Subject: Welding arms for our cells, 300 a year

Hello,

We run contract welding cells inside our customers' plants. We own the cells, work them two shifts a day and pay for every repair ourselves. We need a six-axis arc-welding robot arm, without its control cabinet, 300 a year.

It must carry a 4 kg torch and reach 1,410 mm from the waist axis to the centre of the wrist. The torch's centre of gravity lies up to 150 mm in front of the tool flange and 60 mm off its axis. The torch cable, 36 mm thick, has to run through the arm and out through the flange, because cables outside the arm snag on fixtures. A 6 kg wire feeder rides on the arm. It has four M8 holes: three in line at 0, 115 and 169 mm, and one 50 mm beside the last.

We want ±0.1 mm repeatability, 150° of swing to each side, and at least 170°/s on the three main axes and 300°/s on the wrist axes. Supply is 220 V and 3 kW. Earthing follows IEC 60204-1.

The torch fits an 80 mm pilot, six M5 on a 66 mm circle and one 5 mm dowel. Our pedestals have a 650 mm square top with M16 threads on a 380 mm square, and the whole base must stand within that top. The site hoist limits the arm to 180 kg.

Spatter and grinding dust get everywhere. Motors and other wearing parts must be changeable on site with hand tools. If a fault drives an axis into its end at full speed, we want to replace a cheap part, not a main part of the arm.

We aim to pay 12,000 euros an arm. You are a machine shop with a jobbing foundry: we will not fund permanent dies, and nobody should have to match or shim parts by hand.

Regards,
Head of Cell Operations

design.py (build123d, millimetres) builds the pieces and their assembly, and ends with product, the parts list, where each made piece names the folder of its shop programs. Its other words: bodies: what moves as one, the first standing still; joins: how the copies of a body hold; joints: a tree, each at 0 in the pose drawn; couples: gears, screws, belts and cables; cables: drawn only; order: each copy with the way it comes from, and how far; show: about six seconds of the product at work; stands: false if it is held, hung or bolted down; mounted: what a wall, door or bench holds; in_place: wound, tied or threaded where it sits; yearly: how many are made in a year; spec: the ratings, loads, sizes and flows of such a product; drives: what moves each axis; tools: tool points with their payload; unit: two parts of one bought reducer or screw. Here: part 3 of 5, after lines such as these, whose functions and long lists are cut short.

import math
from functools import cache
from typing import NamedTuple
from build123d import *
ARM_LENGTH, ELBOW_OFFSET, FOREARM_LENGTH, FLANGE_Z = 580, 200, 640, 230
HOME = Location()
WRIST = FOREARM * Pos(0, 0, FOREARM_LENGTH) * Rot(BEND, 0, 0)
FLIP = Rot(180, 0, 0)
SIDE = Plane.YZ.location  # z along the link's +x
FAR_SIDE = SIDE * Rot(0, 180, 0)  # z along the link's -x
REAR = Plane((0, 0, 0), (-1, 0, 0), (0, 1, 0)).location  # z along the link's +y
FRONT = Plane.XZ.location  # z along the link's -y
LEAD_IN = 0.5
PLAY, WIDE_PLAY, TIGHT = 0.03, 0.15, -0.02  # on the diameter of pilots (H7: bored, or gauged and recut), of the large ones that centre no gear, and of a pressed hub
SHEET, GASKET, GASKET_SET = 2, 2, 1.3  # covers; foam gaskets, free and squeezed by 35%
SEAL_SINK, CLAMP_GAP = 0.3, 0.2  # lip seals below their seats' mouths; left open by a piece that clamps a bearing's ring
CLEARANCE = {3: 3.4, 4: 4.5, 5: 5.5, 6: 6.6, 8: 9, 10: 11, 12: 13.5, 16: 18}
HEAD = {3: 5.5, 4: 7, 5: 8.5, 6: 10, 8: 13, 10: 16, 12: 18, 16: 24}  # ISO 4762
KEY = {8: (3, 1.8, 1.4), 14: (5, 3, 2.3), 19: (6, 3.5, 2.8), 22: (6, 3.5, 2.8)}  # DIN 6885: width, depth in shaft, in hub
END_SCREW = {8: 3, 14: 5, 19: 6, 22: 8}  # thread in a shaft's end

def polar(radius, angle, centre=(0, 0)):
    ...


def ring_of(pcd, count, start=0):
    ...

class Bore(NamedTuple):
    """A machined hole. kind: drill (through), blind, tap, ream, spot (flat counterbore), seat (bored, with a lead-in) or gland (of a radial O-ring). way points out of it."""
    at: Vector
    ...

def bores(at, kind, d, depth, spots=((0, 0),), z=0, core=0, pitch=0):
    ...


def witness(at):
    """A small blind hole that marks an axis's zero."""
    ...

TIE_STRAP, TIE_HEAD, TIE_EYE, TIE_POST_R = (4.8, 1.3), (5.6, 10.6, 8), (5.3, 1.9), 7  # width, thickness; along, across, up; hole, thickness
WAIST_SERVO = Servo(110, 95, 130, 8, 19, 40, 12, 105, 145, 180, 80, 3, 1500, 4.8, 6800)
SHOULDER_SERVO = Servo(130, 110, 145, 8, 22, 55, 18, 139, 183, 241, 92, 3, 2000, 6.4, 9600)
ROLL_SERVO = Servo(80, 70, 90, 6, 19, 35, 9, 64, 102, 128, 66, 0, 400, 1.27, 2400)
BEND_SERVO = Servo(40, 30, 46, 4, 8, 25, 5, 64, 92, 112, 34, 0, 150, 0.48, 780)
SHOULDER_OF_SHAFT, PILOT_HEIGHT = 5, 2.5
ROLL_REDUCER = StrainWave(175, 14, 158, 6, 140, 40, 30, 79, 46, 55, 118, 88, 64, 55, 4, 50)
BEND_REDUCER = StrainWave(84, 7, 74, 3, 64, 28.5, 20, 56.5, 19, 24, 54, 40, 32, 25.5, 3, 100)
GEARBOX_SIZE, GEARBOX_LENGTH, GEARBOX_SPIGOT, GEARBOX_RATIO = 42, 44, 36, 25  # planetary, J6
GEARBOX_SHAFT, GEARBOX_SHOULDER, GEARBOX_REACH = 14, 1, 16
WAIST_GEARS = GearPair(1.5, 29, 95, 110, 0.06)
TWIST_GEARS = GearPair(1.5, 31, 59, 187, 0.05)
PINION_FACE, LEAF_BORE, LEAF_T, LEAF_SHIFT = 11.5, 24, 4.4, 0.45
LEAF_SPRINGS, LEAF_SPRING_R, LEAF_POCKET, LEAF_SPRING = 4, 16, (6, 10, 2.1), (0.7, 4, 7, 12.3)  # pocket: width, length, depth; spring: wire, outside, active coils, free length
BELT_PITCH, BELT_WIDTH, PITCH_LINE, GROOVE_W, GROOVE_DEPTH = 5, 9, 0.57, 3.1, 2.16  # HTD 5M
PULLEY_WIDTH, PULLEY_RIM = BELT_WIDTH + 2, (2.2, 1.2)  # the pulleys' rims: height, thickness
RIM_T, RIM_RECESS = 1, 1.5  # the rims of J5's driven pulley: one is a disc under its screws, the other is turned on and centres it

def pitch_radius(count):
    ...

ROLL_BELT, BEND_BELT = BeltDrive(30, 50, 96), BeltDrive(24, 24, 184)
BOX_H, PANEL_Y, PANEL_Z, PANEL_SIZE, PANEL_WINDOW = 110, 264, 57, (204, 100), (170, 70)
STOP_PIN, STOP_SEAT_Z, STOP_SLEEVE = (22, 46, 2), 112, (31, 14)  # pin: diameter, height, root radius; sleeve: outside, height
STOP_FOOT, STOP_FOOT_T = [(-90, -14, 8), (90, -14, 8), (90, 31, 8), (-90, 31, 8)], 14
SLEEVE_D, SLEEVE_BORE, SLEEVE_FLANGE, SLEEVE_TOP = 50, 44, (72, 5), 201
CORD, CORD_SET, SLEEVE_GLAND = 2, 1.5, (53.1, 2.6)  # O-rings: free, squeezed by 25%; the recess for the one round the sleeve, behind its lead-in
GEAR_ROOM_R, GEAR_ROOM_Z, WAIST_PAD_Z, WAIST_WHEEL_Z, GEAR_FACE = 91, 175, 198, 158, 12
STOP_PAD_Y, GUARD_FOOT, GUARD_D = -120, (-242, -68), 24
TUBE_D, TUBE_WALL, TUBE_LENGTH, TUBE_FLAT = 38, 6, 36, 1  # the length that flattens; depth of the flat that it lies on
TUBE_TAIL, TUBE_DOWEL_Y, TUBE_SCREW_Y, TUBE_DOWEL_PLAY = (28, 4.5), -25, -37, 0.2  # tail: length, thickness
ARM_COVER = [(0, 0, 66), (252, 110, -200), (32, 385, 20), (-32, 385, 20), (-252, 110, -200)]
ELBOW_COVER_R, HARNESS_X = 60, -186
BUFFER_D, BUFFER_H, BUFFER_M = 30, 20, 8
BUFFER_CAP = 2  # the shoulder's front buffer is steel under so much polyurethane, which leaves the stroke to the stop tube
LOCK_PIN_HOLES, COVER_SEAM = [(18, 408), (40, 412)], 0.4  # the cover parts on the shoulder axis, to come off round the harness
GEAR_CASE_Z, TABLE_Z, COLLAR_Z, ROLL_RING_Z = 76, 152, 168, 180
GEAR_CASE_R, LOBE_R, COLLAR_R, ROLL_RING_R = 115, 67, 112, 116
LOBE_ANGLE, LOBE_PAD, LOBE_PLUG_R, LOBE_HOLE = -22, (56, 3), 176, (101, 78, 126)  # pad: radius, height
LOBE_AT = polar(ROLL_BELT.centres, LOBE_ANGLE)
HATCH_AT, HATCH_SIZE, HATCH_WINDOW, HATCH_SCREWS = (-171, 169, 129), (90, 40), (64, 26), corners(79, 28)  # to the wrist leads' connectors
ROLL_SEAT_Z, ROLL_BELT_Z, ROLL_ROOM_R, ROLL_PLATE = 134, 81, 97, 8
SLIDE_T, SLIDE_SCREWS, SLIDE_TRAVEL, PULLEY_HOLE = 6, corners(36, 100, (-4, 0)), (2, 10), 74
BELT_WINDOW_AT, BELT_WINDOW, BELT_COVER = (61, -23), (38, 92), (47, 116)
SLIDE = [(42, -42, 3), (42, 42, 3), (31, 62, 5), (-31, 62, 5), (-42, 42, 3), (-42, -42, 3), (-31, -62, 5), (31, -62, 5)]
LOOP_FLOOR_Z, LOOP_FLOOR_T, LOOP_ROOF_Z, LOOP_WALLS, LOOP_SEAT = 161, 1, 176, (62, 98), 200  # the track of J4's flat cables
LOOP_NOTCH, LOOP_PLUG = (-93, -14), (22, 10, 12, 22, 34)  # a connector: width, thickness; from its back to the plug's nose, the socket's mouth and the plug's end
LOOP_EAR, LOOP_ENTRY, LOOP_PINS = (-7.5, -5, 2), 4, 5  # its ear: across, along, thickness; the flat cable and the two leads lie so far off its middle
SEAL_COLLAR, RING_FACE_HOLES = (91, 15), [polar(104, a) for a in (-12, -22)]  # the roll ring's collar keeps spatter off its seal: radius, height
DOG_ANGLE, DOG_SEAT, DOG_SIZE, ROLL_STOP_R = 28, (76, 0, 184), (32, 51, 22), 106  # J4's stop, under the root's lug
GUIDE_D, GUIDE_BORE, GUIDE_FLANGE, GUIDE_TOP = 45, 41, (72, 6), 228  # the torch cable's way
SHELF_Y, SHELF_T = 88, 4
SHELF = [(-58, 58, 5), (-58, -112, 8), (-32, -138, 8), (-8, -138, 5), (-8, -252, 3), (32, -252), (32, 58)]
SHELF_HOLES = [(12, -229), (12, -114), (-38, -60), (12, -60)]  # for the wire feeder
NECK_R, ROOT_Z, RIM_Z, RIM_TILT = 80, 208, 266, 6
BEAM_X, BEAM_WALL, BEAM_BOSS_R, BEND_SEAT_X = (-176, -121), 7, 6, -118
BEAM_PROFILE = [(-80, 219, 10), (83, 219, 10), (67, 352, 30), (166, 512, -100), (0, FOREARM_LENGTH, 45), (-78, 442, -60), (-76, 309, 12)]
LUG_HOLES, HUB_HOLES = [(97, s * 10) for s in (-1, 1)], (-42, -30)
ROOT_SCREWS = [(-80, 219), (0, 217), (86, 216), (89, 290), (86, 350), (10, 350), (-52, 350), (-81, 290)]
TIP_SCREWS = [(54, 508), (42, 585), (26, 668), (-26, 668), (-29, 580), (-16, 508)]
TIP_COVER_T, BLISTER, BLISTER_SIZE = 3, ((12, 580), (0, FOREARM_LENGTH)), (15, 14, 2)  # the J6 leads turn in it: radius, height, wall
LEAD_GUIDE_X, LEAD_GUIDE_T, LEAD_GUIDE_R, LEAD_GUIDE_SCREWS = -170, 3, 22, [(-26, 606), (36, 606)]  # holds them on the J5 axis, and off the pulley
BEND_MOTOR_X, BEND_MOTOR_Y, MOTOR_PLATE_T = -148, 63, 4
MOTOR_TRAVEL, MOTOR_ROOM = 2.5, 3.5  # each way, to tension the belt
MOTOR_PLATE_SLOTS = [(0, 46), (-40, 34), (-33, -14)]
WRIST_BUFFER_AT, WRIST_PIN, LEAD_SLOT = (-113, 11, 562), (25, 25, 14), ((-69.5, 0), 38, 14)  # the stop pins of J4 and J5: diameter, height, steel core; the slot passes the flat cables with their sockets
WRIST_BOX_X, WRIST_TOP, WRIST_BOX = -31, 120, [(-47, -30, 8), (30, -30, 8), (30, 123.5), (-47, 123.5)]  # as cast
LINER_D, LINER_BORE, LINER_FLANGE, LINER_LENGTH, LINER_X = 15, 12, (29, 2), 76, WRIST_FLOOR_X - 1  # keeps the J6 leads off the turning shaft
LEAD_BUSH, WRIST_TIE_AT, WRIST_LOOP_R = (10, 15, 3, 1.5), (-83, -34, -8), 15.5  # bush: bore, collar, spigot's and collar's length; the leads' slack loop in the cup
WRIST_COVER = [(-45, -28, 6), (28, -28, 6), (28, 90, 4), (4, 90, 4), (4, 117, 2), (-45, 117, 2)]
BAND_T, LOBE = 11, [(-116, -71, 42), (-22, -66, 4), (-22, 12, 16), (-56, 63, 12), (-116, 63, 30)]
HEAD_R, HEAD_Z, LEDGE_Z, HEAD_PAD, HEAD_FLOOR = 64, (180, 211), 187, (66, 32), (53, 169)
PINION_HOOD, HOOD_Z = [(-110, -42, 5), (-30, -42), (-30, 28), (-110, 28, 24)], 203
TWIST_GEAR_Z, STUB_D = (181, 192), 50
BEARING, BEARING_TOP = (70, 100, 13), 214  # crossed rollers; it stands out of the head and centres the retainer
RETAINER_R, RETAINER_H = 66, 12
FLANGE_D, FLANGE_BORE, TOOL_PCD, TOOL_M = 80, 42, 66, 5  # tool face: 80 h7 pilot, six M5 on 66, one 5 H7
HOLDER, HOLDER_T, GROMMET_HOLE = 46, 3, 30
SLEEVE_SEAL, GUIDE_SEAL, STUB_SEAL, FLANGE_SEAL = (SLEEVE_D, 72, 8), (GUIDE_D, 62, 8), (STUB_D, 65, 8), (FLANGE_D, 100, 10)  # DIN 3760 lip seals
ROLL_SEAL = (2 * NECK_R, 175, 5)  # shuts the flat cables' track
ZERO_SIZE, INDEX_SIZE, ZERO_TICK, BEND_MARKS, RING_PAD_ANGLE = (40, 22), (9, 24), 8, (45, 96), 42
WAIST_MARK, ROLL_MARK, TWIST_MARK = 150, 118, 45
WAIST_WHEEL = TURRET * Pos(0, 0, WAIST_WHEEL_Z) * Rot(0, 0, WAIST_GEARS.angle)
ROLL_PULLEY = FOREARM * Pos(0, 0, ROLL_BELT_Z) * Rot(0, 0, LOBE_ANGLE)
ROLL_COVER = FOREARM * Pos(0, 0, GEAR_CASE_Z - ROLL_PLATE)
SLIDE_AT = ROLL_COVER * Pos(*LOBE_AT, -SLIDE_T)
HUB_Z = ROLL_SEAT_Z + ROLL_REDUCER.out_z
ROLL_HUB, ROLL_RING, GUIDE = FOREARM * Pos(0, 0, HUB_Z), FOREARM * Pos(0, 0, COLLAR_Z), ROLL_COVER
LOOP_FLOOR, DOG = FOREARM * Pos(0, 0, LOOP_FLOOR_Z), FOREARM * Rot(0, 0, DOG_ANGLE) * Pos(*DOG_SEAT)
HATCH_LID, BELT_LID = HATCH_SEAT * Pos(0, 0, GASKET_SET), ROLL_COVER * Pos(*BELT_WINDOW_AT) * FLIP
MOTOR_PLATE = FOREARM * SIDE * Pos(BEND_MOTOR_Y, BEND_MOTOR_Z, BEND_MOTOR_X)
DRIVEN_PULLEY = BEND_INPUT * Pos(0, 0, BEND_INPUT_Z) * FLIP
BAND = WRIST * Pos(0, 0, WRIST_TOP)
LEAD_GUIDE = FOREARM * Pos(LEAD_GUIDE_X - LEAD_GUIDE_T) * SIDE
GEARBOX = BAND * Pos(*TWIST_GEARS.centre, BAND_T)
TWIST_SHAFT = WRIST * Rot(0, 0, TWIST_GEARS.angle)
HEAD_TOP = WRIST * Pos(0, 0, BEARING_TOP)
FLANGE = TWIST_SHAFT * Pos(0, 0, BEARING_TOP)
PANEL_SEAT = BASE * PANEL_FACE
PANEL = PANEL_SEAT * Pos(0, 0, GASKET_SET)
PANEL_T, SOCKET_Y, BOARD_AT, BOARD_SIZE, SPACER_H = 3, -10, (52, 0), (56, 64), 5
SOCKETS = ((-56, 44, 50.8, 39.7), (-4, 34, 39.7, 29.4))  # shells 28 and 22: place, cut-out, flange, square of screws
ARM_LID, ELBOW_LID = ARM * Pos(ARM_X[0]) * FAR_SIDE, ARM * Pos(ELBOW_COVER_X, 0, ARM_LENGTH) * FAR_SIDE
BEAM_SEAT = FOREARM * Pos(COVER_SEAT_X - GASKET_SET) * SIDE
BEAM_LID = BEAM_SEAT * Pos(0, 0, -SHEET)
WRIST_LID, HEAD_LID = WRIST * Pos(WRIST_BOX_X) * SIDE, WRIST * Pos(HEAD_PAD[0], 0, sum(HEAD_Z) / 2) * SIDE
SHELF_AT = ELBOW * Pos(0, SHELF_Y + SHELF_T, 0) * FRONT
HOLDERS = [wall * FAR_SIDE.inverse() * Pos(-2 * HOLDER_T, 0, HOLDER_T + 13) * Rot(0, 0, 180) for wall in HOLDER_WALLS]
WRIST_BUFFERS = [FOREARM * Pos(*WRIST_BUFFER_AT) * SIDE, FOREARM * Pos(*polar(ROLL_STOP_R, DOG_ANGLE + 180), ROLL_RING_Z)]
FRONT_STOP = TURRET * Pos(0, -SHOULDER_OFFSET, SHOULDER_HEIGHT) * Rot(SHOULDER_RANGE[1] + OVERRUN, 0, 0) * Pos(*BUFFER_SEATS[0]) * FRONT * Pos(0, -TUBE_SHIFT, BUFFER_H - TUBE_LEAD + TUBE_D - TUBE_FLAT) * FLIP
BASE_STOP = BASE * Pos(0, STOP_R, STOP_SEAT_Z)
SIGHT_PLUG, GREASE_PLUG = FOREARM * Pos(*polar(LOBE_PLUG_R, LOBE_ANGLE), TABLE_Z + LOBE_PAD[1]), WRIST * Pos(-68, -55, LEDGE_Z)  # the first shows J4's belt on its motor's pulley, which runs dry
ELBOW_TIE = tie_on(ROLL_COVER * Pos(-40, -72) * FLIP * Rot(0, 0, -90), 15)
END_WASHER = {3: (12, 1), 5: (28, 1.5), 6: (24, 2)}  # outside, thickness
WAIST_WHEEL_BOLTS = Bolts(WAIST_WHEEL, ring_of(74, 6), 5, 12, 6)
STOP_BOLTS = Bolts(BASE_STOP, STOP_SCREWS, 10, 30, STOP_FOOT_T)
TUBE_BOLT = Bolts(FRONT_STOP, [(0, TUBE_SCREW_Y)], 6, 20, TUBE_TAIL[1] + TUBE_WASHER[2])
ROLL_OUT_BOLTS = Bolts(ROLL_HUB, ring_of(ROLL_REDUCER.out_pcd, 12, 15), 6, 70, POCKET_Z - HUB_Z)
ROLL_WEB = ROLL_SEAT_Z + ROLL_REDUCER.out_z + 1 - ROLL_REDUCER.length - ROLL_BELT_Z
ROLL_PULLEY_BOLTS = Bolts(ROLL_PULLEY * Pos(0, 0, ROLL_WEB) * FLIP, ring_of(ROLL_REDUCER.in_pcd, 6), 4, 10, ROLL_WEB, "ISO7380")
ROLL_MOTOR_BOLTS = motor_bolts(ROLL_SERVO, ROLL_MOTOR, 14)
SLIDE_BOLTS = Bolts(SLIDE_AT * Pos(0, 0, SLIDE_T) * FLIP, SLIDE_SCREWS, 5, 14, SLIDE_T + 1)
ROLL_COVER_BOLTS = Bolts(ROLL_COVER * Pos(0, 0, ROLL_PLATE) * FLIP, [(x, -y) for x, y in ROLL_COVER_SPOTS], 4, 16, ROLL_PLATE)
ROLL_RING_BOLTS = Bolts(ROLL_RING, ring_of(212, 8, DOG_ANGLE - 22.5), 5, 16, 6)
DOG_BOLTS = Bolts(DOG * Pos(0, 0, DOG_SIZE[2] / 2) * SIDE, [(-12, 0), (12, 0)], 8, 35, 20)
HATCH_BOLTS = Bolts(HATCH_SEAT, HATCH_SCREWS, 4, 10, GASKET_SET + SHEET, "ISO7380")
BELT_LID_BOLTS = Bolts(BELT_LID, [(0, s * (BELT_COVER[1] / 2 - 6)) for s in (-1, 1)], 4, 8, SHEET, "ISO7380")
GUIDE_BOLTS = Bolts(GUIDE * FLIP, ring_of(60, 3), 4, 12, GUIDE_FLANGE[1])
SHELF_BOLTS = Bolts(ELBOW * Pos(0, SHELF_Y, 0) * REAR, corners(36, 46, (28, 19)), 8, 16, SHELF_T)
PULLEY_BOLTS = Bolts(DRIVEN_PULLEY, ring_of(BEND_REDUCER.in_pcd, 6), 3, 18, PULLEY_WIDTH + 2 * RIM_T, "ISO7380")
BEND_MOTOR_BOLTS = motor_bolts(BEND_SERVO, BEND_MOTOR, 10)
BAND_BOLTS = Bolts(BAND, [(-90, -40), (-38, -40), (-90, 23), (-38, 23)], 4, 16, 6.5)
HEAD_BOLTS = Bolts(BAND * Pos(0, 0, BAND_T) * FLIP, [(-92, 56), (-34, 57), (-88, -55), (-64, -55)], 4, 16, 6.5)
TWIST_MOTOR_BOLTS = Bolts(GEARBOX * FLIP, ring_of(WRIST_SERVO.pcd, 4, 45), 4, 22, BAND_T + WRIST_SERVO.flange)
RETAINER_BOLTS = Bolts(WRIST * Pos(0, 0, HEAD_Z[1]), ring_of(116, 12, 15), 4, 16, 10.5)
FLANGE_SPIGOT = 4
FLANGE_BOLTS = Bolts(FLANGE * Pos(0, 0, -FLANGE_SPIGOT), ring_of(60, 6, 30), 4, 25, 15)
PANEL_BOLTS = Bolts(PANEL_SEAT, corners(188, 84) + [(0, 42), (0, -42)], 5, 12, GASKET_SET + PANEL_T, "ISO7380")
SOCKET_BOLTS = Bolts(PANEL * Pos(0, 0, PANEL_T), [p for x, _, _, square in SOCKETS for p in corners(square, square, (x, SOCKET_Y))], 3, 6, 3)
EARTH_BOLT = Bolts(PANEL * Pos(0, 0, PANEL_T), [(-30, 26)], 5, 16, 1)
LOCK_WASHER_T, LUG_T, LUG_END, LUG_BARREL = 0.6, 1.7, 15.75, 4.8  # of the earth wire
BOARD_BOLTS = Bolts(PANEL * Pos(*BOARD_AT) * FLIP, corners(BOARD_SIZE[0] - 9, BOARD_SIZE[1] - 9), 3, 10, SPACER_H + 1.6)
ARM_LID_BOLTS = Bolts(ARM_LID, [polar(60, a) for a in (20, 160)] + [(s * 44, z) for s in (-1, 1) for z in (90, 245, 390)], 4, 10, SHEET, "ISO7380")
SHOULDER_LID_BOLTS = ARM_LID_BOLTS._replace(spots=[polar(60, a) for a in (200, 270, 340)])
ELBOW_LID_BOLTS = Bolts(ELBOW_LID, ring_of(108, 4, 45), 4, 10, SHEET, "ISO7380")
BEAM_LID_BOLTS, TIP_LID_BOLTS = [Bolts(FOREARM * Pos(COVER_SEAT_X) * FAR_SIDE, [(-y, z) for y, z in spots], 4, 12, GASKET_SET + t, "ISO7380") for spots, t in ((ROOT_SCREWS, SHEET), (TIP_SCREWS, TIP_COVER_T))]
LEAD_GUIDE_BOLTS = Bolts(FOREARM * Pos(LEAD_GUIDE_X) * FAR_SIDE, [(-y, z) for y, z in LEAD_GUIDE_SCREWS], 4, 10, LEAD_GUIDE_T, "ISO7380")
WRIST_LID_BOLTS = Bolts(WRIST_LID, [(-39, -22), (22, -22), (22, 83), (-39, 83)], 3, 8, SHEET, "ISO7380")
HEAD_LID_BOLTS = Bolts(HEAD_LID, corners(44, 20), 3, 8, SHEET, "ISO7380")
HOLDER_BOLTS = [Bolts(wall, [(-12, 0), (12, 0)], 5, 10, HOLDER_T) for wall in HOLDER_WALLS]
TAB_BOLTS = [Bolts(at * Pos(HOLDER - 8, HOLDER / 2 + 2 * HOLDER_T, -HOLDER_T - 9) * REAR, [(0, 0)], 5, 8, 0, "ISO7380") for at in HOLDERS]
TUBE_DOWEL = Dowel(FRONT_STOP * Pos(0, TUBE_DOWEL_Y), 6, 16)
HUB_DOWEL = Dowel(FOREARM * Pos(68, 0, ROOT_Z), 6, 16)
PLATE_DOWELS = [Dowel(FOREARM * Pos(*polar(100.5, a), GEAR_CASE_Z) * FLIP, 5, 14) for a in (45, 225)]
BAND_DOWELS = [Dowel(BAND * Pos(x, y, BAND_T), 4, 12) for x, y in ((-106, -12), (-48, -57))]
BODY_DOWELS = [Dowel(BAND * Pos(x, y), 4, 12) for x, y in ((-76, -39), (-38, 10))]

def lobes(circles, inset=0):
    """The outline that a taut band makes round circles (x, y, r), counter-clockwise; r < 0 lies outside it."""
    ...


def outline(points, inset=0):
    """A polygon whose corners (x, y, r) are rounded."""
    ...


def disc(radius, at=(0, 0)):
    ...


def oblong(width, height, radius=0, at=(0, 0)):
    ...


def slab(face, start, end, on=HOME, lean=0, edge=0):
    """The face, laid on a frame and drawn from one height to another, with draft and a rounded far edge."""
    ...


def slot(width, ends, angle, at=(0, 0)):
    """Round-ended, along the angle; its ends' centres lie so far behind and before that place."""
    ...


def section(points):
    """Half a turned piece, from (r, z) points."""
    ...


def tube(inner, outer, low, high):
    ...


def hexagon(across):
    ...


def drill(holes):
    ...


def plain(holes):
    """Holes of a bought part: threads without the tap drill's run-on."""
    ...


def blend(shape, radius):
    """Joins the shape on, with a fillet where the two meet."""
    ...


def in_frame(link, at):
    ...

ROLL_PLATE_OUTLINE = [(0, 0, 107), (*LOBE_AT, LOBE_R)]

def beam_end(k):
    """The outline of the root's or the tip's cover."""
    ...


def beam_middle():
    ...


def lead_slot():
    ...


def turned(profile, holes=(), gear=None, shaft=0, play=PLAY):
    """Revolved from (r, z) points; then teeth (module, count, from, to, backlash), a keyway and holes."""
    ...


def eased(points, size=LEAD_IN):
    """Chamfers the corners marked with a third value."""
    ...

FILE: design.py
def pinion(gears, shaft, length, hub, face, play=PLAY):
    """Profile, teeth and shaft of a pinion; z = 0 lies on the shaft's shoulder, and its far end stands 1 past the shaft. face: where its teeth begin and end."""
    tip, bore, (low, high) = gears.tip(gears.pinion), (shaft + play) / 2, face
    near, far = [(hub / 2, 0, 1), (hub / 2, low)] * (low > 0), [(hub / 2, high), (hub / 2, length, 1)] * (high < length)
    return dict(profile=eased([(bore, 0, 1), *near, (tip, low, 1), (tip, high, 1), *far, (bore, length, 1)]), gear=(gears.module, gears.pinion, low, high, gears.backlash), shaft=shaft, play=play)


WAIST_PINION_LENGTH = WAIST_SERVO.reach + 1 - SHOULDER_OF_SHAFT
WAIST_PINION = pinion(WAIST_GEARS, WAIST_SERVO.shaft, WAIST_PINION_LENGTH, 34, (22, WAIST_PINION_LENGTH))
TWIST_PINION = pinion(TWIST_GEARS, GEARBOX_SHAFT, GEARBOX_REACH + 1 - GEARBOX_SHOULDER, LEAF_BORE - PLAY, (0, PINION_FACE), TIGHT)
PINION_LEAF = pinion(TWIST_GEARS, LEAF_BORE, LEAF_T, 0, (0, LEAF_T), 0) | {"shaft": 0}
SPRING_PLACES = [Rot(0, 0, 360 * (k + 0.5) / LEAF_SPRINGS) * Pos(LEAF_SPRING_R) for k in range(LEAF_SPRINGS)]
SPRING_FITTED = LEAF_POCKET[1] - LEAF_SHIFT
ON_SHAFT = Pos(0, 0, -SHOULDER_OF_SHAFT) * FLIP


def make_waist_pinion():
    return turned(**WAIST_PINION)


def spring_pockets(shift):
    return [at * oblong(*LEAF_POCKET[:2], 1.1, (0, shift)) for at in SPRING_PLACES]


def make_twist_pinion():
    with BuildPart() as gear:
        add(turned(**TWIST_PINION))
        add([slab(pocket, PINION_FACE, PINION_FACE - LEAF_POCKET[2]) for pocket in spring_pockets(0)], mode=Mode.SUBTRACT)
    return gear.part


def make_pinion_leaf():
    with BuildPart() as leaf:
        add(turned(**PINION_LEAF))
        add([slab(pocket, 0, LEAF_POCKET[2]) for pocket in spring_pockets(-LEAF_SHIFT)], mode=Mode.SUBTRACT)
    return leaf.part


def make_leaf_spring():
    wire, outer, _, _ = LEAF_SPRING
    return make_ring(outer - 2 * wire, outer, SPRING_FITTED)


WHEEL_PILOT = 60
CENTRE_GEAR = dict(
    profile=eased([((WHEEL_PILOT + PLAY) / 2, 0, 1), (WAIST_GEARS.tip(WAIST_GEARS.wheel), 0, 1), (WAIST_GEARS.tip(WAIST_GEARS.wheel), GEAR_FACE, 1), ((WHEEL_PILOT + PLAY) / 2, GEAR_FACE, 1)]),
    holes=WAIST_WHEEL_BOLTS.clear(WAIST_WHEEL, GEAR_FACE), gear=(WAIST_GEARS.module, WAIST_GEARS.wheel, 0, GEAR_FACE, WAIST_GEARS.backlash))
BEARING_Z = BEARING_TOP - BEARING[2]
HOLLOW_SHAFT = dict(
    profile=eased([(FLANGE_BORE / 2, HEAD_FLOOR[1], 2), (STUB_D / 2, HEAD_FLOOR[1], 2), (STUB_D / 2, TWIST_GEAR_Z[0]), (TWIST_GEARS.tip(TWIST_GEARS.wheel), TWIST_GEAR_Z[0], 1),
                   (TWIST_GEARS.tip(TWIST_GEARS.wheel), TWIST_GEAR_Z[1], 1), (39, TWIST_GEAR_Z[1]), (39, BEARING_Z), (BEARING[0] / 2, BEARING_Z),
                   (BEARING[0] / 2, BEARING_TOP - FLANGE_SPIGOT, 1), (FLANGE_BORE / 2, BEARING_TOP - FLANGE_SPIGOT, 1)]),
    holes=FLANGE_BOLTS.tapped(TWIST_SHAFT), gear=(TWIST_GEARS.module, TWIST_GEARS.wheel, *TWIST_GEAR_Z, TWIST_GEARS.backlash))


def make_centre_gear():
    return turned(**CENTRE_GEAR)


def make_hollow_shaft():
    return turned(**HOLLOW_SHAFT)


FLANGE_H, SPIGOT_END, SKIRT_END = FLANGE_Z - BEARING_TOP, CLAMP_GAP - FLANGE_SPIGOT, HEAD_Z[1] + CLAMP_GAP - BEARING_TOP
TOOL_FLANGE = dict(
    profile=eased([(FLANGE_BORE / 2, SPIGOT_END, 1), ((BEARING[0] - PLAY) / 2, SPIGOT_END, 1), ((BEARING[0] - PLAY) / 2, 0), (FLANGE_D / 2, 0, 2), (FLANGE_D / 2, FLANGE_H, 3), (FLANGE_BORE / 2, FLANGE_H, 8)]),
    holes=[*FLANGE_BOLTS.clear(FLANGE, FLANGE_H + FLANGE_SPIGOT, CLAMP_GAP), *bores(HOME, "tap", TOOL_M, 9, ring_of(TOOL_PCD, 6), FLANGE_H), *bores(HOME, "ream", 5, 7, [polar(TOOL_PCD / 2, 15)], FLANGE_H),
           *witness(Pos(*polar(FLANGE_D / 2 - 4, TWIST_MARK), FLANGE_H))])
SEAL_FLOOR = RETAINER_H - FLANGE_SEAL[2] - SEAL_SINK
RETAINER = dict(
    profile=eased([(44, 0), ((BEARING[1] + PLAY) / 2, 0), ((BEARING[1] + PLAY) / 2, SKIRT_END, 1), (RETAINER_R, SKIRT_END, 1), (RETAINER_R, RETAINER_H, 3),
                   (FLANGE_SEAL[1] / 2, RETAINER_H, 1), (FLANGE_SEAL[1] / 2, SEAL_FLOOR), (44, SEAL_FLOOR)]),
    holes=[*RETAINER_BOLTS.clear(HEAD_TOP, BEARING_TOP + RETAINER_H - HEAD_Z[1], CLAMP_GAP), *witness(Pos(*polar(FLANGE_SEAL[1] / 2 + 3.5, TWIST_GEARS.angle + TWIST_MARK), RETAINER_H))])
HUB_H, HUB_FOOT, HUB_SEAL_Z = ROOT_Z - HUB_Z, (LOOP_WALLS[0], LOOP_ROOF_Z - HUB_Z), GUIDE_SEAL[2] + SEAL_SINK
ROLL_HUB_PROFILE = eased([((ROLL_REDUCER.out_d + PLAY) / 2, -2, 1), (HUB_FOOT[0], -2), HUB_FOOT, (NECK_R, HUB_FOOT[1], 2), (NECK_R, HUB_H, 1), (30, HUB_H), (30, HUB_H + 4, 1),
                          (24, HUB_H + 4, 1), (24, HUB_SEAL_Z, 1), (GUIDE_SEAL[1] / 2, HUB_SEAL_Z), (GUIDE_SEAL[1] / 2, 0, 1), ((ROLL_REDUCER.out_d + PLAY) / 2, 0)])
ROLL_HUB_HOLES = [*ROLL_OUT_BOLTS._replace(grip=HUB_H).clear(ROLL_HUB), *HUB_DOWEL.pressed(ROLL_HUB), *DOG_BOLTS.tapped(ROLL_HUB),
                  *witness(Rot(0, 0, ROLL_MARK) * Pos(NECK_R, 0, COLLAR_Z + SEAL_COLLAR[1] + 3 - HUB_Z) * SIDE), *[b for a in HUB_HOLES for b in bores(Rot(0, 0, a) * Pos(NECK_R, 0, HUB_H - 7) * SIDE, "tap", 4, 6)]]
DOG_FLAT = oblong(DOG_SIZE[0], DOG_SIZE[1] + 10, at=(DOG_SIZE[0] / 2, 0))
RING_H, RING_FOOT, RING_LIP = ROLL_RING_Z - COLLAR_Z, LOOP_FLOOR_Z + LOOP_FLOOR_T - COLLAR_Z, LOOP_ROOF_Z - COLLAR_Z
ROLL_SEAL_Z = RING_LIP + SEAL_SINK
ROLL_RING_PIECE = dict(  # its skirt is the outer wall of the flat cables' track, and clamps the track's floor
    profile=eased([(LOOP_WALLS[1], RING_FOOT), (LOOP_SEAT / 2, RING_FOOT, 1), (LOOP_SEAT / 2, CLAMP_GAP), (ROLL_RING_R, CLAMP_GAP, 2), (ROLL_RING_R, RING_H, 4), (SEAL_COLLAR[0], RING_H), (*SEAL_COLLAR, 2),
                   (NECK_R + 0.5, SEAL_COLLAR[1]), (NECK_R + 0.5, ROLL_SEAL_Z + ROLL_SEAL[2]), (ROLL_SEAL[1] / 2, ROLL_SEAL_Z + ROLL_SEAL[2]), (ROLL_SEAL[1] / 2, RING_LIP, 1), (LOOP_WALLS[1], RING_LIP)]),
    holes=[*ROLL_RING_BOLTS.clear(ROLL_RING, RING_H), *bores(in_frame(ROLL_RING, WRIST_BUFFERS[1]), "tap", 8, RING_H + 2.5), *bores(HOME, "tap", 5, 6, RING_FACE_HOLES, RING_H),
           *witness(Pos(*polar(SEAL_COLLAR[0] + 11, ROLL_MARK), RING_H))])


def make_flange():
    return turned(**TOOL_FLANGE)


def make_bearing_retainer():
    return turned(**RETAINER)


def make_roll_hub():
    with BuildPart() as hub:
        revolve(section(ROLL_HUB_PROFILE), Axis.Z)
        add(slab(lead_slot(), 0, HUB_H), mode=Mode.SUBTRACT)  # the flat cables rise through it
        add(slab(DOG_FLAT, 0, HUB_H, in_frame(ROLL_HUB, DOG)), mode=Mode.SUBTRACT)
        drill(ROLL_HUB_HOLES)
    return hub.part


def make_roll_ring():
    return turned(**ROLL_RING_PIECE)


def pulley_radius(count):
    return pitch_radius(count) - PITCH_LINE


def cut_grooves(count, low, high):
    r = pulley_radius(count)
    with PolarLocations(0, count):
        add(slab(lobes([(r - GROOVE_DEPTH + GROOVE_W / 2, 0, GROOVE_W / 2), (r + 0.5, 0, GROOVE_W / 2)]), low, high), mode=Mode.SUBTRACT)


def pulley(profile, count, holes, low=0):
    with BuildPart() as wheel:
        revolve(section(profile), Axis.Z)
        cut_grooves(count, low, low + PULLEY_WIDTH)
        drill(holes)
    return wheel.part


BEND_WHEEL_R, BEND_WHEEL_BORE = pulley_radius(BEND_BELT.driven), LINER_D + 2
BEND_WHEEL = dict(
    profile=eased([(BEND_WHEEL_BORE / 2, 0), ((BEND_REDUCER.in_d + PLAY) / 2, 0), ((BEND_REDUCER.in_d + PLAY) / 2, -RIM_RECESS, 0.6), *[(BEND_WHEEL_R + PULLEY_RIM[0], z) for z in (-RIM_RECESS, RIM_T)],
                   *[(BEND_WHEEL_R, RIM_T + z) for z in (0, PULLEY_WIDTH)], (BEND_WHEEL_BORE / 2, RIM_T + PULLEY_WIDTH, 1)]),
    count=BEND_BELT.driven, holes=PULLEY_BOLTS._replace(grip=RIM_T + PULLEY_WIDTH).clear(DRIVEN_PULLEY), low=RIM_T)
ROLL_WHEEL = dict(
    profile=eased([(GUIDE_D / 2 + 1, 0), *[(pulley_radius(ROLL_BELT.driven), z) for z in (0, PULLEY_WIDTH)], ((ROLL_REDUCER.in_d + PLAY) / 2, PULLEY_WIDTH, 1), ((ROLL_REDUCER.in_d + PLAY) / 2, ROLL_WEB), (GUIDE_D / 2 + 1, ROLL_WEB)]),
    count=ROLL_BELT.driven, holes=ROLL_PULLEY_BOLTS.clear(ROLL_PULLEY))


def make_roll_pulley():
    return pulley(**ROLL_WHEEL)


def make_driven_pulley():
    return pulley(**BEND_WHEEL)


# ================================================================ milled pieces
ROLL_PLATE_HOLES = [
    *bores(Pos(*LOBE_AT) * FLIP, "spot", PULLEY_HOLE, ROLL_PLATE), *bores(FLIP, "seat", GUIDE_D + PLAY, ROLL_PLATE),
    *ROLL_COVER_BOLTS.clear(ROLL_COVER), *SLIDE_BOLTS.tapped(ROLL_COVER, ROLL_PLATE + 2), *GUIDE_BOLTS.tapped(ROLL_COVER, ROLL_PLATE + 2), *ELBOW_TIE.bolt.tapped(ROLL_COVER, ROLL_PLATE + 2),
    *BELT_LID_BOLTS.tapped(ROLL_COVER, ROLL_PLATE + 2),
    *[b._replace(depth=ROLL_PLATE + 1) for dowel in PLATE_DOWELS for b in dowel.slip(ROLL_COVER)]]
BELT_WINDOW_SHAPE = oblong(*BELT_WINDOW, 11, BELT_WINDOW_AT)
BAND_HOLES = [
    *BAND_BOLTS.clear(BAND, BAND_T), *HEAD_BOLTS.clear(BAND, BAND_T), *TWIST_MOTOR_BOLTS._replace(grip=BAND_T).clear(BAND), *bores(in_frame(BAND, GEARBOX), "seat", GEARBOX_SPIGOT + PLAY, BAND_T),
    *[b for dowel in BAND_DOWELS for b in dowel.pressed(BAND)], *[b for dowel in BODY_DOWELS for b in dowel.slip(BAND)]]
DOG_HOLES = DOG_BOLTS.clear(DOG, DOG_SIZE[0])
STOP_HOLES, TIP_COVER_HOLES = STOP_BOLTS.clear(BASE_STOP), TIP_LID_BOLTS.clear(BEAM_SEAT, bottom=GASKET_SET)
TUBE_HOLES = [*TUBE_BOLT.clear(FRONT_STOP, TUBE_TAIL[1]), *bores(in_frame(FRONT_STOP, TUBE_DOWEL.at), "drill", TUBE_DOWEL.d + TUBE_DOWEL_PLAY, TUBE_TAIL[1], z=TUBE_TAIL[1])]
HEAD_FOOT_Z, GEARBOX_ROOM, HEAD_BLEND = WRIST_TOP + BAND_T, (56, 197.5), 11

HEAD_HOLES = [
    *bores(Pos(0, 0, HEAD_Z[1]), "seat", BEARING[1], HEAD_Z[1] - BEARING_Z), *bores(Pos(0, 0, BEARING_Z), "spot", 94, BEARING_Z - TWIST_GEAR_Z[0] + 2),
    *bores(Pos(0, 0, TWIST_GEAR_Z[0] - 2), "seat", STUB_SEAL[1], STUB_SEAL[2] + SEAL_SINK), *bores(Pos(0, 0, HEAD_FLOOR[1] + 2), "spot", STUB_D + 2, 3.5),
    *bores(Pos(*TWIST_GEARS.centre, HEAD_FOOT_Z) * FLIP, "spot", GEARBOX_ROOM[0], GEARBOX_ROOM[1] - HEAD_FOOT_Z),
    *bores(Pos(-68, -45, HEAD_FOOT_Z) * FLIP, "spot", 30, LEDGE_Z - 7 - HEAD_FOOT_Z),  # the grease plug's way to the gears
    *RETAINER_BOLTS.tapped(WRIST), *HEAD_BOLTS.tapped(WRIST), *[b for dowel in BAND_DOWELS for b in dowel.slip(WRIST)],
    *bores(in_frame(WRIST, GREASE_PLUG), "tap", 16, 10, pitch=1), *HEAD_LID_BOLTS.tapped(WRIST),
    *bores(in_frame(WRIST, HEAD_LID) * Pos(0, -4), "drill", 10, 24)]  # to look at the teeth and grease them


def make_roll_motor_plate():
    with BuildPart() as plate:
        extrude(lobes(ROLL_PLATE_OUTLINE), amount=ROLL_PLATE)
        extrude(BELT_WINDOW_SHAPE, amount=ROLL_PLATE, dir=(0, 0, 1), mode=Mode.SUBTRACT)
        drill(ROLL_PLATE_HOLES)
    return plate.part


def make_adapter_plate():
    with BuildPart() as plate:
        extrude(outline(LOBE), amount=BAND_T)
        drill(BAND_HOLES)
    return plate.part


def make_base_stop_pin():
    d, height, root = STOP_PIN
    with BuildPart() as stop:
        extrude(outline(STOP_FOOT), amount=STOP_FOOT_T, dir=(0, 0, 1))
        blend(slab(disc(d / 2), 0, height), root)
        chamfer(stop.edges().sort_by(Axis.Z)[-1], LEAD_IN)
        drill(STOP_HOLES)
    return stop.part


def tube_blank():
    """Seamless and normalised, E235+N to EN 10305-4, which flattens without cracking."""
    with BuildPart() as blank:
        with BuildSketch(Plane(Pos(0, TUBE_LENGTH / 2, TUBE_D / 2 - TUBE_FLAT) * FRONT)):
            Circle(TUBE_D / 2)
            Circle(TUBE_D / 2 - TUBE_WALL, mode=Mode.SUBTRACT)
        extrude(amount=TUBE_LENGTH + TUBE_TAIL[0])
    return blank.part


def make_stop_tube():
    tail, thickness = TUBE_TAIL
    with BuildPart() as stop:
        add(tube_blank())
        split(bisect_by=Plane.XY)
        add(slab(oblong(TUBE_D + 2, tail, at=(0, -(TUBE_LENGTH + tail) / 2)), thickness, TUBE_D), mode=Mode.SUBTRACT)
        drill(TUBE_HOLES)
    return stop.part


def blister(inset=0):
    return lobes([(*at, BLISTER_SIZE[0] - inset) for at in BLISTER])


def make_tip_cover():
    _, height, wall = BLISTER_SIZE
    with BuildPart() as cover:
        add([slab(beam_end(1), 0, -TIP_COVER_T), slab(blister(), 0, -height)])
        add(slab(blister(wall), 0, wall - height), mode=Mode.SUBTRACT)
        drill(TIP_COVER_HOLES)
    return cover.part


def make_roll_dog():
    with BuildPart() as dog:
        Box(*DOG_SIZE, align=(Align.MIN, Align.CENTER, Align.MIN))
        drill(DOG_HOLES)
    return dog.part


@cache
def head_levels():
    """The ring head's outlines from its foot up, each with the heights between which it holds."""
    pad_x, pad_y = HEAD_PAD

    def joined(*shapes):
        with BuildSketch() as both:
            add(shapes)
            offset(amount=HEAD_BLEND)
            offset(amount=-HEAD_BLEND)
        return both.face()

    ring, lobe = (disc(HEAD_R), oblong(pad_x, 2 * pad_y, 3, (pad_x / 2, 0))), outline(LOBE)
    shapes = (lobe, joined(lobe, disc(HEAD_FLOOR[0])), joined(lobe, *ring), joined(outline(PINION_HOOD), *ring), joined(*ring))
    heights = (HEAD_FOOT_Z, HEAD_FLOOR[1], HEAD_Z[0], LEDGE_Z, HOOD_Z, HEAD_Z[1])
    return list(zip(shapes, heights, heights[1:]))


def make_ring_head():
    with BuildPart() as head:
        for shape, low, high in head_levels():
            extrude(Pos(0, 0, low) * shape, amount=high - low, dir=(0, 0, 1))
        drill(HEAD_HOLES)
    return head.part


# ================================================================ sheet pieces
class Sheet(NamedTuple):
    """shape lies on z = 0. holes: (x, y, d); cutouts: faces; flanges: (from, to, leg, holes as (along, down, d)), bent down at radius t."""
    t: float
    shape: Face
    holes: list = ()
    cutouts: list = ()
    flanges: list = ()
    tapped: list = ()


def clear_of(bolts, place):
    return [(b.at.X, b.at.Y, b.d) for b in bolts.clear(place)]


def sheet(spec):
    t = spec.t
    with BuildPart() as piece:
        extrude(spec.shape, amount=t, dir=(0, 0, 1))
        for start, end, leg, holes in spec.flanges:
            along = Vector(*end) - Vector(*start)
            edge = Plane(start, x_dir=along.rotate(Axis.Z, -90), z_dir=-along)
            with BuildSketch(edge) as bend:
                with BuildLine():
                    Polyline((2 * t, -t), (2 * t, -t - leg), (t, -t - leg), (t, -t))
                    RadiusArc((t, -t), (0, 0), -t)
                    Line((0, 0), (0, t))
                    RadiusArc((0, t), (2 * t, -t), 2 * t)
                make_face()
            extrude(amount=-along.length)
            drill([Bore(edge.from_local_coords((2 * t, -t - down, -s)), edge.x_dir, "drill", d, t) for s, down, d in holes])
        for cutout in [*spec.cutouts, *[disc(d / 2, (x, y)) for x, y, d in spec.holes]]:
            extrude(cutout, amount=t, dir=(0, 0, 1), mode=Mode.SUBTRACT)
        drill(spec.tapped)
    return piece.part


COVER_HALVES = [(lobes(ARM_COVER) - disc(GROMMET_HOLE / 2) & oblong(ARM_LENGTH, ARM_LENGTH, at=(0, s * (ARM_LENGTH + COVER_SEAM) / 2))).face() for s in (1, -1)]
ARM_COVER_SHEET = Sheet(SHEET, COVER_HALVES[0], clear_of(ARM_LID_BOLTS, ARM_LID))
SHOULDER_COVER_SHEET = Sheet(SHEET, COVER_HALVES[1], clear_of(SHOULDER_LID_BOLTS, ARM_LID))
ELBOW_COVER_SHEET = Sheet(SHEET, disc(ELBOW_COVER_R), clear_of(ELBOW_LID_BOLTS, ELBOW_LID))
BEAM_COVER_SHEET = Sheet(SHEET, beam_end(0), clear_of(BEAM_LID_BOLTS, BEAM_LID))
LEAD_GUIDE_SHEET = Sheet(LEAD_GUIDE_T, lobes([*[(*at, 5.5) for at in LEAD_GUIDE_SCREWS], (0, FOREARM_LENGTH, LEAD_GUIDE_R)]), [*clear_of(LEAD_GUIDE_BOLTS, LEAD_GUIDE), (0, FOREARM_LENGTH, LINER_BORE)])
PULLEY_RIM_SHEET = Sheet(RIM_T, disc(BEND_WHEEL_R + PULLEY_RIM[0]), [*clear_of(PULLEY_BOLTS, DRIVEN_PULLEY), (0, 0, BEND_WHEEL_BORE)])
BELT_COVER_SHEET = Sheet(SHEET, oblong(*BELT_COVER, 6), clear_of(BELT_LID_BOLTS, BELT_LID))
HATCH_SHEET = Sheet(SHEET, oblong(*HATCH_SIZE, 5), clear_of(HATCH_BOLTS, HATCH_LID))
HATCH_GASKET_SHEET = Sheet(GASKET, HATCH_SHEET.shape, HATCH_SHEET.holes, [oblong(*HATCH_WINDOW, 4)])
WRIST_COVER_SHEET = Sheet(SHEET, outline(WRIST_COVER), clear_of(WRIST_LID_BOLTS, WRIST_LID))
HEAD_COVER_SHEET = Sheet(SHEET, oblong(56, 30, 3), clear_of(HEAD_LID_BOLTS, HEAD_LID))
PANEL_SHEET = Sheet(PANEL_T, oblong(*PANEL_SIZE, 8), [*clear_of(PANEL_BOLTS, PANEL), *[(x, SOCKET_Y, d) for x, d, _, _ in SOCKETS]],
                    tapped=[*SOCKET_BOLTS.tapped(PANEL, PANEL_T + 1), *EARTH_BOLT.tapped(PANEL, PANEL_T + 2), *bores(Pos(*BOARD_AT, PANEL_T), "tap", 3, PANEL_T + 1, BOARD_BOLTS.spots)])
PANEL_GASKET_SHEET = Sheet(GASKET, oblong(*PANEL_SIZE, 8), clear_of(PANEL_BOLTS, PANEL_SEAT), [oblong(*PANEL_WINDOW, 8)])
MOTOR_PLATE_AT = MOTOR_PLATE * Pos(0, 0, -MOTOR_PLATE_T)
MOTOR_PLATE_SHEET = Sheet(MOTOR_PLATE_T, outline([(21, -23, 3), (21, 34, 4), (10, 58, 5), (-49, 46, 5), (-49, 22, 5), (-42, -23, 4)]), [(0, 0, BEND_SERVO.pilot + 0.3)],
                          [slot(CLEARANCE[5], (MOTOR_TRAVEL, MOTOR_TRAVEL), 90, at) for at in MOTOR_PLATE_SLOTS],  # the slots tension the belt
                          tapped=BEND_MOTOR_BOLTS.tapped(MOTOR_PLATE_AT, MOTOR_PLATE_T + 2))
SLIDE_SHEET = Sheet(SLIDE_T, outline(SLIDE), [(0, 0, ROLL_SERVO.pilot + 0.3)], [slot(CLEARANCE[5] + 0.5, SLIDE_TRAVEL, LOBE_ANGLE, at) for at in SLIDE_SCREWS],
                    tapped=ROLL_MOTOR_BOLTS.tapped(SLIDE_AT, SLIDE_T + 2))
LOOP_FLOOR_SHEET = Sheet(LOOP_FLOOR_T, (disc(LOOP_SEAT / 2 - 0.2) - oblong(20, 22, 4, (LOOP_NOTCH[0] - 5, LOOP_NOTCH[1]))).face(), [(0, 0, 2 * LOOP_WALLS[0] + 1)])
SHELF_SHEET = Sheet(SHELF_T, outline(SHELF), [*clear_of(SHELF_BOLTS, SHELF_AT), *[(x, y, CLEARANCE[8]) for x, y in SHELF_HOLES]],
                    flanges=[(*SHELF[-2:], 16, ())])
HOLDER_SHEET = Sheet(HOLDER_T, oblong(HOLDER, HOLDER, at=(HOLDER / 2, 0)), [(HOLDER / 2, 0, GROMMET_HOLE)],
                     flanges=[((0, HOLDER / 2 - 3), (0, 3 - HOLDER / 2), 20, [(HOLDER / 2 - 3 + s, 13, CLEARANCE[5]) for s, _ in HOLDER_BOLTS[0].spots]),
                              ((HOLDER, HOLDER / 2), (4, HOLDER / 2), 16, ())], tapped=TAB_BOLTS[0].tapped(HOLDERS[0], HOLDER_T + 2))
ZERO_SHEET, INDEX_SHEET = Sheet(1, oblong(*ZERO_SIZE, 1)), Sheet(1, oblong(*INDEX_SIZE, 1))
BEAM_WINDOWS = (lobes(BEAM_PROFILE, BEAM_WALL) - [beam_middle(), *[disc(BEAM_BOSS_R, at) for at in ROOT_SCREWS + TIP_SCREWS]]).faces().sort_by(Axis.Y)
BEAM_GASKET_SHEET = Sheet(GASKET, BEAM_COVER_SHEET.shape, BEAM_COVER_SHEET.holes, BEAM_WINDOWS[:1])
TIP_GASKET_SHEET = Sheet(GASKET, beam_end(1), clear_of(TIP_LID_BOLTS, BEAM_SEAT), BEAM_WINDOWS[1:])


def make_arm_cover():
    return sheet(ARM_COVER_SHEET)


def make_shoulder_cover():
    return sheet(SHOULDER_COVER_SHEET)


def make_motor_slide():
    return sheet(SLIDE_SHEET)


def make_loop_floor():
    return sheet(LOOP_FLOOR_SHEET)


def make_elbow_cover():
    return sheet(ELBOW_COVER_SHEET)


def make_forearm_cover():
    return sheet(BEAM_COVER_SHEET)


def make_wrist_cover():
    return sheet(WRIST_COVER_SHEET)


def make_head_cover():
    return sheet(HEAD_COVER_SHEET)


def make_connector_panel():
    return sheet(PANEL_SHEET)


def make_panel_gasket():
    return sheet(PANEL_GASKET_SHEET)


def make_motor_plate():
    return sheet(MOTOR_PLATE_SHEET)


def make_feeder_shelf():
    return sheet(SHELF_SHEET)


@cache
def make_line_holder():
    return sheet(HOLDER_SHEET)


def make_zero_plate():
    return sheet(ZERO_SHEET)


@cache
def make_index_plate():
    return sheet(INDEX_SHEET)


def make_forearm_gasket():
    return sheet(BEAM_GASKET_SHEET)


def make_tip_gasket():
    return sheet(TIP_GASKET_SHEET)


def make_lead_guide():
    return sheet(LEAD_GUIDE_SHEET)


def make_pulley_rim():
    return sheet(PULLEY_RIM_SHEET)


def make_belt_cover():
    return sheet(BELT_COVER_SHEET)


def make_hatch_cover():
    return sheet(HATCH_SHEET)


def make_hatch_gasket():
    return sheet(HATCH_GASKET_SHEET)


BOARD_T, BOARD_HOLE = 1.6, 3.2
CELL_X, CELL_PEGS = 8, ((6, 23.25), (-6, -23.25))  # the cell's holder


def make_battery_board():
    with BuildPart() as board:
        extrude(oblong(*BOARD_SIZE), amount=BOARD_T)
        drill(bores(HOME, "drill", BOARD_HOLE, BOARD_T, BOARD_BOLTS.spots, BOARD_T) + bores(Pos(CELL_X), "drill", 2.6, BOARD_T, CELL_PEGS, BOARD_T))
    return board.part


# ================================================================ bought pieces
def round_piece(profile):
    with BuildPart() as piece:
        revolve(section(profile), Axis.Z)
    return piece.part


@cache
def make_screw(standard, m, length):
    shank = [(0, -length), (0.4 * m, -length), (m / 2, 0.1 * m - length), (m / 2, 0)]
    if standard == "ISO4762":
        top, head = m, [(HEAD[m] / 2, 0), (HEAD[m] / 2, 0.9 * m), (HEAD[m] / 2 - 0.1 * m, m)]
    else:
        top, head = 0.55 * m, [(0.95 * m, 0), (0.95 * m, 0.1 * m), (0.75 * m, 0.35 * m), (0.4 * m, 0.55 * m)]
    with BuildPart() as screw:
        revolve(section([*shank, *head, (0, top)]), Axis.Z)
        add(slab(hexagon(0.8 * m if standard == "ISO4762" else 0.6 * m), top, 0.45 * top), mode=Mode.SUBTRACT)
    return screw.part


@cache
def make_dowel(d, length):
    return round_piece(eased([(0, 0), (d / 2, 0, 1), (d / 2, length, 1), (0, length)], 0.1 * d))


@cache
def make_ring(inner, outer, height):
    """Washers and spacers."""
    with BuildPart() as ring:
        revolve(tube(inner, outer, 0, height), Axis.Z)
    return ring.part


def end_washer(bolt):
    return bolt.at * Pos(0, 0, 1) * make_ring(bolt.m + 0.4, *END_WASHER[bolt.m])


@cache
def make_o_ring(bore):
    with BuildPart() as ring:
        Torus((bore + CORD) / 2, CORD / 2)
    return ring.part


def make_lip_seal(shaft, outer, width):
    r, room = shaft / 2, (outer - shaft) / 2
    case = [(0.93, 0), (1, 0.1), (1, 0.9), (0.93, 1), (0.76, 1), (0.72, 0.28)]
    lip = [(0.3, 0.28), (0.36, 0.8), (0.23, 0.95), (0, 0.72), (0.2, 0.28), (0.22, 0)]
    return round_piece([(r + a * room, b * width) for a, b in case] + [(r + a * width, b * width) for a, b in lip])


@cache
def make_grommet(panel):
    r, bore = GROMMET_HOLE / 2, GUARD_D / 2 + 0.5
    return round_piece([(bore, -2), (r + 3, -2), (r + 3, 0), (r, 0), (r, panel), (r + 4, panel), (r + 3.5, panel + 3), (r + 1, panel + 5), (bore, panel + 5)])


def make_slit_grommet():
    with BuildPart() as grommet:
        add(make_grommet(SHEET))
        add(slab(oblong(0.3, GROMMET_HOLE, at=(0, -GROMMET_HOLE / 2)), -3, 10), mode=Mode.SUBTRACT)
    return grommet.part


def make_sleeve_bush():
    bore, spigot = SLEEVE_BORE / 2 - 1, SLEEVE_BORE / 2 + 0.02
    return round_piece(eased([(bore, -8, 1), (spigot, -8), (spigot, 0), (SLEEVE_D / 2 + 1, 0), (SLEEVE_D / 2 + 1, 3.5, 2), (bore, 3.5, 5)]))


@cache
def make_lead_bush():
    bore, collar, spigot, height = LEAD_BUSH
    return round_piece(eased([(bore / 2, -spigot, 0.6), (LINER_BORE / 2 + 0.02, -spigot), (LINER_BORE / 2 + 0.02, 0), (collar / 2, 0), (collar / 2, height, 1), (bore / 2, height, 2)]))


def plug_nose(key, room=0):
    """One corner is cut off, on the side of key (1 for power, -1 for signals): it goes in one way only, and in no socket of the other kind."""
    x, y = LOOP_PLUG[0] / 2 - 1.2 + room, LOOP_PLUG[1] / 2 - 1.2 + room
    return outline([(key * u, v) for u, v in ((x, -y), (x, y - 3), (x - 3, y), (-x, y), (-x, -y))])


@cache
def make_loop_socket(key):
    (width, height, floor, mouth, _), (across, back, t) = LOOP_PLUG, LOOP_EAR
    ear = Pos(across, -height / 2, back) * REAR
    with BuildPart() as socket:
        add(slab(oblong(width, height, 1), 0, mouth))
        add(slab(lobes([(0, 0, width / 2 + across), (0, 2 - back, 2)]), 0, t, ear))
        add(slab(plug_nose(key, 0.1), floor, mouth), mode=Mode.SUBTRACT)
        drill(bores(ear, "drill", CLEARANCE[3], t, z=t))
    return socket.part


@cache
def make_loop_plug(key):
    width, height, floor, mouth, end = LOOP_PLUG
    with BuildPart() as plug:
        add([slab(plug_nose(key), floor, mouth), slab(oblong(width, height, 1), mouth, end)])
        add(slab(oblong(6, 3, 1, (0, height / 2)), mouth + 2, end - 4))  # latch
    return plug.part


INLET_MOUTH, NIPPLE_MOUTH = (0, -18, 13), -24  # where the grease tube goes in


def make_grease_elbow():
    with BuildPart() as elbow:
        add([slab(disc(5), 0, -7), slab(hexagon(11), 0, 5), slab(disc(5), 5, INLET_MOUTH[2] + 6, edge=1)])
        add(slab(disc(5.5, (0, INLET_MOUTH[2])), 0, -INLET_MOUTH[1], FRONT))
        add([slab(disc(1.5), -7, INLET_MOUTH[2] + 1), slab(disc(2, (0, INLET_MOUTH[2])), -2, -INLET_MOUTH[1], FRONT)], mode=Mode.SUBTRACT)
    return elbow.part


def make_grease_nipple():
    with BuildPart() as nipple:
        revolve(section([(2, NIPPLE_MOUTH), (4.4, NIPPLE_MOUTH), (4.4, -10), (5, -9.4), (5, 0), (2.5, 0), (2.5, 8), (3.25, 9.5), (3.25, 10.5), (2, 13), (0, 13), (0, 6), (2, 6)]), Axis.Z)
        add(slab(hexagon(11) - disc(2), 0, 4))
    return nipple.part


def make_vent():
    with BuildPart() as vent:
        revolve(section([(0, -4), (2.5, -4), (2.5, 0), (3.2, 0), (3.2, 4), (2.5, 9), (0, 9)]), Axis.Z)
        extrude(hexagon(8), amount=3)
    return vent.part


def make_cable_tie(tie):
    (width, t), (length, across, height), r, eye = TIE_STRAP, TIE_HEAD, tie.d / 2, tie.eye
    with BuildPart() as strap:
        add(slab(lobes([(0, 0, r + t), (-r - t, -r - t, 0)]), -width / 2, width / 2, FRONT))
        add(slab(disc(r), -width, width, FRONT), mode=Mode.SUBTRACT)
        add(slab(oblong(length, across, 1, (-r - length / 2, 0)), eye.Z, eye.Z + height))
        add(slab(lobes([(eye.X, 0, TIE_EYE[0]), (-r - length + 1, 0, 2)]), eye.Z, eye.Z + TIE_EYE[1]))
        drill(bores(Pos(eye), "drill", *TIE_EYE, z=TIE_EYE[1]))
    return strap.part


@cache
def make_buffer_stud(d, m):
    return round_piece([(0, -10), (m / 2 - 0.6, -10), (m / 2, -9.4), (m / 2, 0), (d / 2 - 0.3, 0), (d / 2 - 0.3, 2), (0, 2)])


@cache
def make_buffer_rubber(d, height):
    return round_piece(eased([(0, 2), (d / 2, 2), (d / 2, height, 4), (0, height)]))


def buffer_core():
    return slab(disc(BUFFER_D / 2 - BUFFER_CAP), 0, BUFFER_H - BUFFER_CAP, edge=BUFFER_CAP)


def make_front_buffer_stud():
    with BuildPart() as bolt:
        add([make_buffer_stud(BUFFER_D, BUFFER_M), buffer_core()])
    return bolt.part


def make_front_buffer():
    with BuildPart() as cap:
        add(make_buffer_rubber(BUFFER_D, BUFFER_H))
        add(buffer_core(), mode=Mode.SUBTRACT)
    return cap.part


def make_stop_sleeve():
    return make_ring(STOP_PIN[0] - 0.4, *STOP_SLEEVE)


@cache
def make_stop_core():
    _, height, core = WRIST_PIN
    with BuildPart() as pin:
        revolve(section([(0, -10), (3.4, -10), (4, -9.4), (4, 0), (core / 2, 0), (core / 2, height), (0, height)]), Axis.Z)
        add(slab(hexagon(6), height, height - 6), mode=Mode.SUBTRACT)
    return pin.part

@cache
def make_stop_jacket():
    d, height, core = WRIST_PIN
    return round_piece(eased([(core / 2, 0.5), (d / 2, 0.5), (d / 2, height, 3), (core / 2, height)]))


@cache
def make_plug(m, length, collar):
    with BuildPart() as plug:
        revolve(section(eased([(0, -length), (m / 2, -length, 1), (m / 2, 0), (collar / 2, 0), (collar / 2, 4, 2), (0, 4)])), Axis.Z)
        add(slab(hexagon(m / 2), 4, 0), mode=Mode.SUBTRACT)
    return plug.part


@cache
def make_earth_lug():
    with BuildPart() as lug:
        extrude(lobes([(0, 0, 4.25), (LUG_END - 8, 0, LUG_BARREL / 2)]), amount=LUG_T)
        add(slab(disc(LUG_BARREL / 2 - 0.1, (0, LUG_BARREL / 2)), LUG_END - 9, LUG_END, SIDE))
        drill([*bores(HOME, "drill", 5.3, LUG_T, z=LUG_T), *bores(SIDE, "drill", 3.1, 7, [(0, LUG_BARREL / 2)], LUG_END)])
    return lug.part


def make_earth_nut():
    with BuildPart() as nut:
        extrude(hexagon(8), amount=4.7)
        drill(bores(FLIP, "drill", EARTH_BOLT.m, 4.7))
    return nut.part


def make_eye_bolt(m, length, collar, outer, height):  # DIN 580
    wire = (outer - collar) / 4
    with BuildPart() as eye:
        revolve(section([(0, -length), (m / 2, -length), (m / 2, 0), (collar / 2, 0), (collar / 2, 0.15 * collar), (0.3 * collar, 0.35 * collar), (0, 0.35 * collar)]), Axis.Z)
        with Locations(Pos(0, 0, height - outer / 2) * SIDE):
            Torus(outer / 2 - wire, wire)
    return eye.part


EYE_SIZES = (8, 13, 20, 36, 36), (12, 20.5, 30, 54, 54)


# ---------------------------------------------------------------- servo motors
def shaft_end(d, reach, shoulder=SHOULDER_OF_SHAFT):
    """Profile of a keyed shaft's end, from its tip up to the shoulder."""
    return [(0, -reach), (d / 2 - LEAD_IN, -reach), (d / 2, LEAD_IN - reach), (d / 2, -shoulder), (d / 2 + 2, -shoulder)]


@cache
def make_key(d, reach):
    """Form A, in its place on the shaft."""
    width, depth, _ = KEY[d]
    ends = (-reach + 1 + width / 2, -SHOULDER_OF_SHAFT - 1 - width / 2)
    return slab(lobes([(0, z, width / 2) for z in ends]), d / 2 - depth, d / 2 - depth + width, SIDE)


def end_hole(d, reach):
    return bores(Pos(0, 0, -reach) * FLIP, "tap", END_SCREW[d], 2.5 * END_SCREW[d])


def servo_section(servo):
    """The square of the frame, notched at its corners for the flange's screws."""
    notch = servo.pcd / 2 * math.sqrt(0.5) - HEAD[servo.m] / 2 - 0.5
    with BuildSketch() as square:
        add(oblong(servo.frame, servo.frame))
        with PolarLocations(0, 4):
            add(oblong(servo.frame, servo.frame, HEAD[servo.m] / 2, (notch + servo.frame / 2,) * 2), mode=Mode.SUBTRACT)
    return square.face()


def add_ribs(servo, low, high):
    for k in range(servo.ribs):
        with PolarLocations(0, 4):
            add([slab(oblong(8, 3, at=(servo.frame / 2, s * (0.13 * servo.frame + 6 * k))), low, high) for s in (-1, 1)], mode=Mode.SUBTRACT)


def lead_socket(servo, encoder=False):
    """The foot of the power or encoder plug on the motor's +y side, and the plug's size."""
    size = 0.14 * servo.frame
    return ((size if encoder else -size), servo.frame / 2 + size / 2 + 0.5, servo.brake + 1 if encoder else (servo.body + servo.brake) / 2 - size), size


def add_lead_plug(servo, encoder=False):
    (x, y, z), size = lead_socket(servo, encoder)
    add(slab(outline([(x + s * 0.7 * size, v, 1.5) for s, v in ((1, y + size / 2), (-1, y + size / 2), (-1, 0.4 * servo.cap), (1, 0.4 * servo.cap))]), z, z + 2 * size))


@cache
def make_servo_frame(servo):
    with BuildPart() as frame:
        extrude(oblong(servo.frame, servo.frame, 0.09 * servo.frame), amount=servo.flange)
        extrude(servo_section(servo), amount=servo.body, dir=(0, 0, 1))
        add(slab(disc(servo.pilot / 2), 0, -PILOT_HEIGHT))
        add_ribs(servo, servo.flange, servo.body)
        if servo is SHOULDER_SERVO:  # the small screw in its side
            add(Pos(-servo.frame / 2, 0, 0.45 * servo.body) * FAR_SIDE * make_screw("ISO7380", 3, 2))
        add(slab(disc(0.38 * servo.frame), servo.flange + 4, servo.body), mode=Mode.SUBTRACT)
        add(slab(disc(servo.shaft / 2 + 2 + PLAY), -PILOT_HEIGHT, servo.body), mode=Mode.SUBTRACT)
        drill(bores(HOME, "drill", CLEARANCE[servo.m], servo.flange, ring_of(servo.pcd, 4, 45), servo.flange))
    return frame.part


@cache
def make_servo_stator(servo):
    return round_piece(eased([(0.22 * servo.frame + 0.5, servo.flange + 6, 2), (0.38 * servo.frame, servo.flange + 6, 6), (0.38 * servo.frame, servo.body - 2, 6), (0.22 * servo.frame + 0.5, servo.body - 2, 2)]))


@cache
def make_servo_rotor(servo):
    journal, magnets, brake_z = servo.shaft / 2 + 2, 0.22 * servo.frame, servo.brake - 8
    with BuildPart() as rotor:
        revolve(section([*shaft_end(servo.shaft, servo.reach), (journal, servo.flange + 10), (magnets, servo.flange + 10), (magnets, servo.body - 6), (journal, servo.body - 6),
                         (journal, brake_z), (0.3 * servo.frame, brake_z), (0.3 * servo.frame, brake_z + 3), (journal, brake_z + 3),  # brake disc
                         (journal, servo.brake + 5), (0.3 * servo.cap, servo.brake + 5), (0.3 * servo.cap, servo.brake + 6.5), (0, servo.brake + 6.5)]), Axis.Z)  # code disc
        add(make_key(servo.shaft, servo.reach), mode=Mode.SUBTRACT)
        drill(plain(end_hole(servo.shaft, servo.reach)))
    return rotor.part


SERVO_BOX = (104, 60, 46, 34)  # the shoulder motor's terminal box: place along it, length, width, height
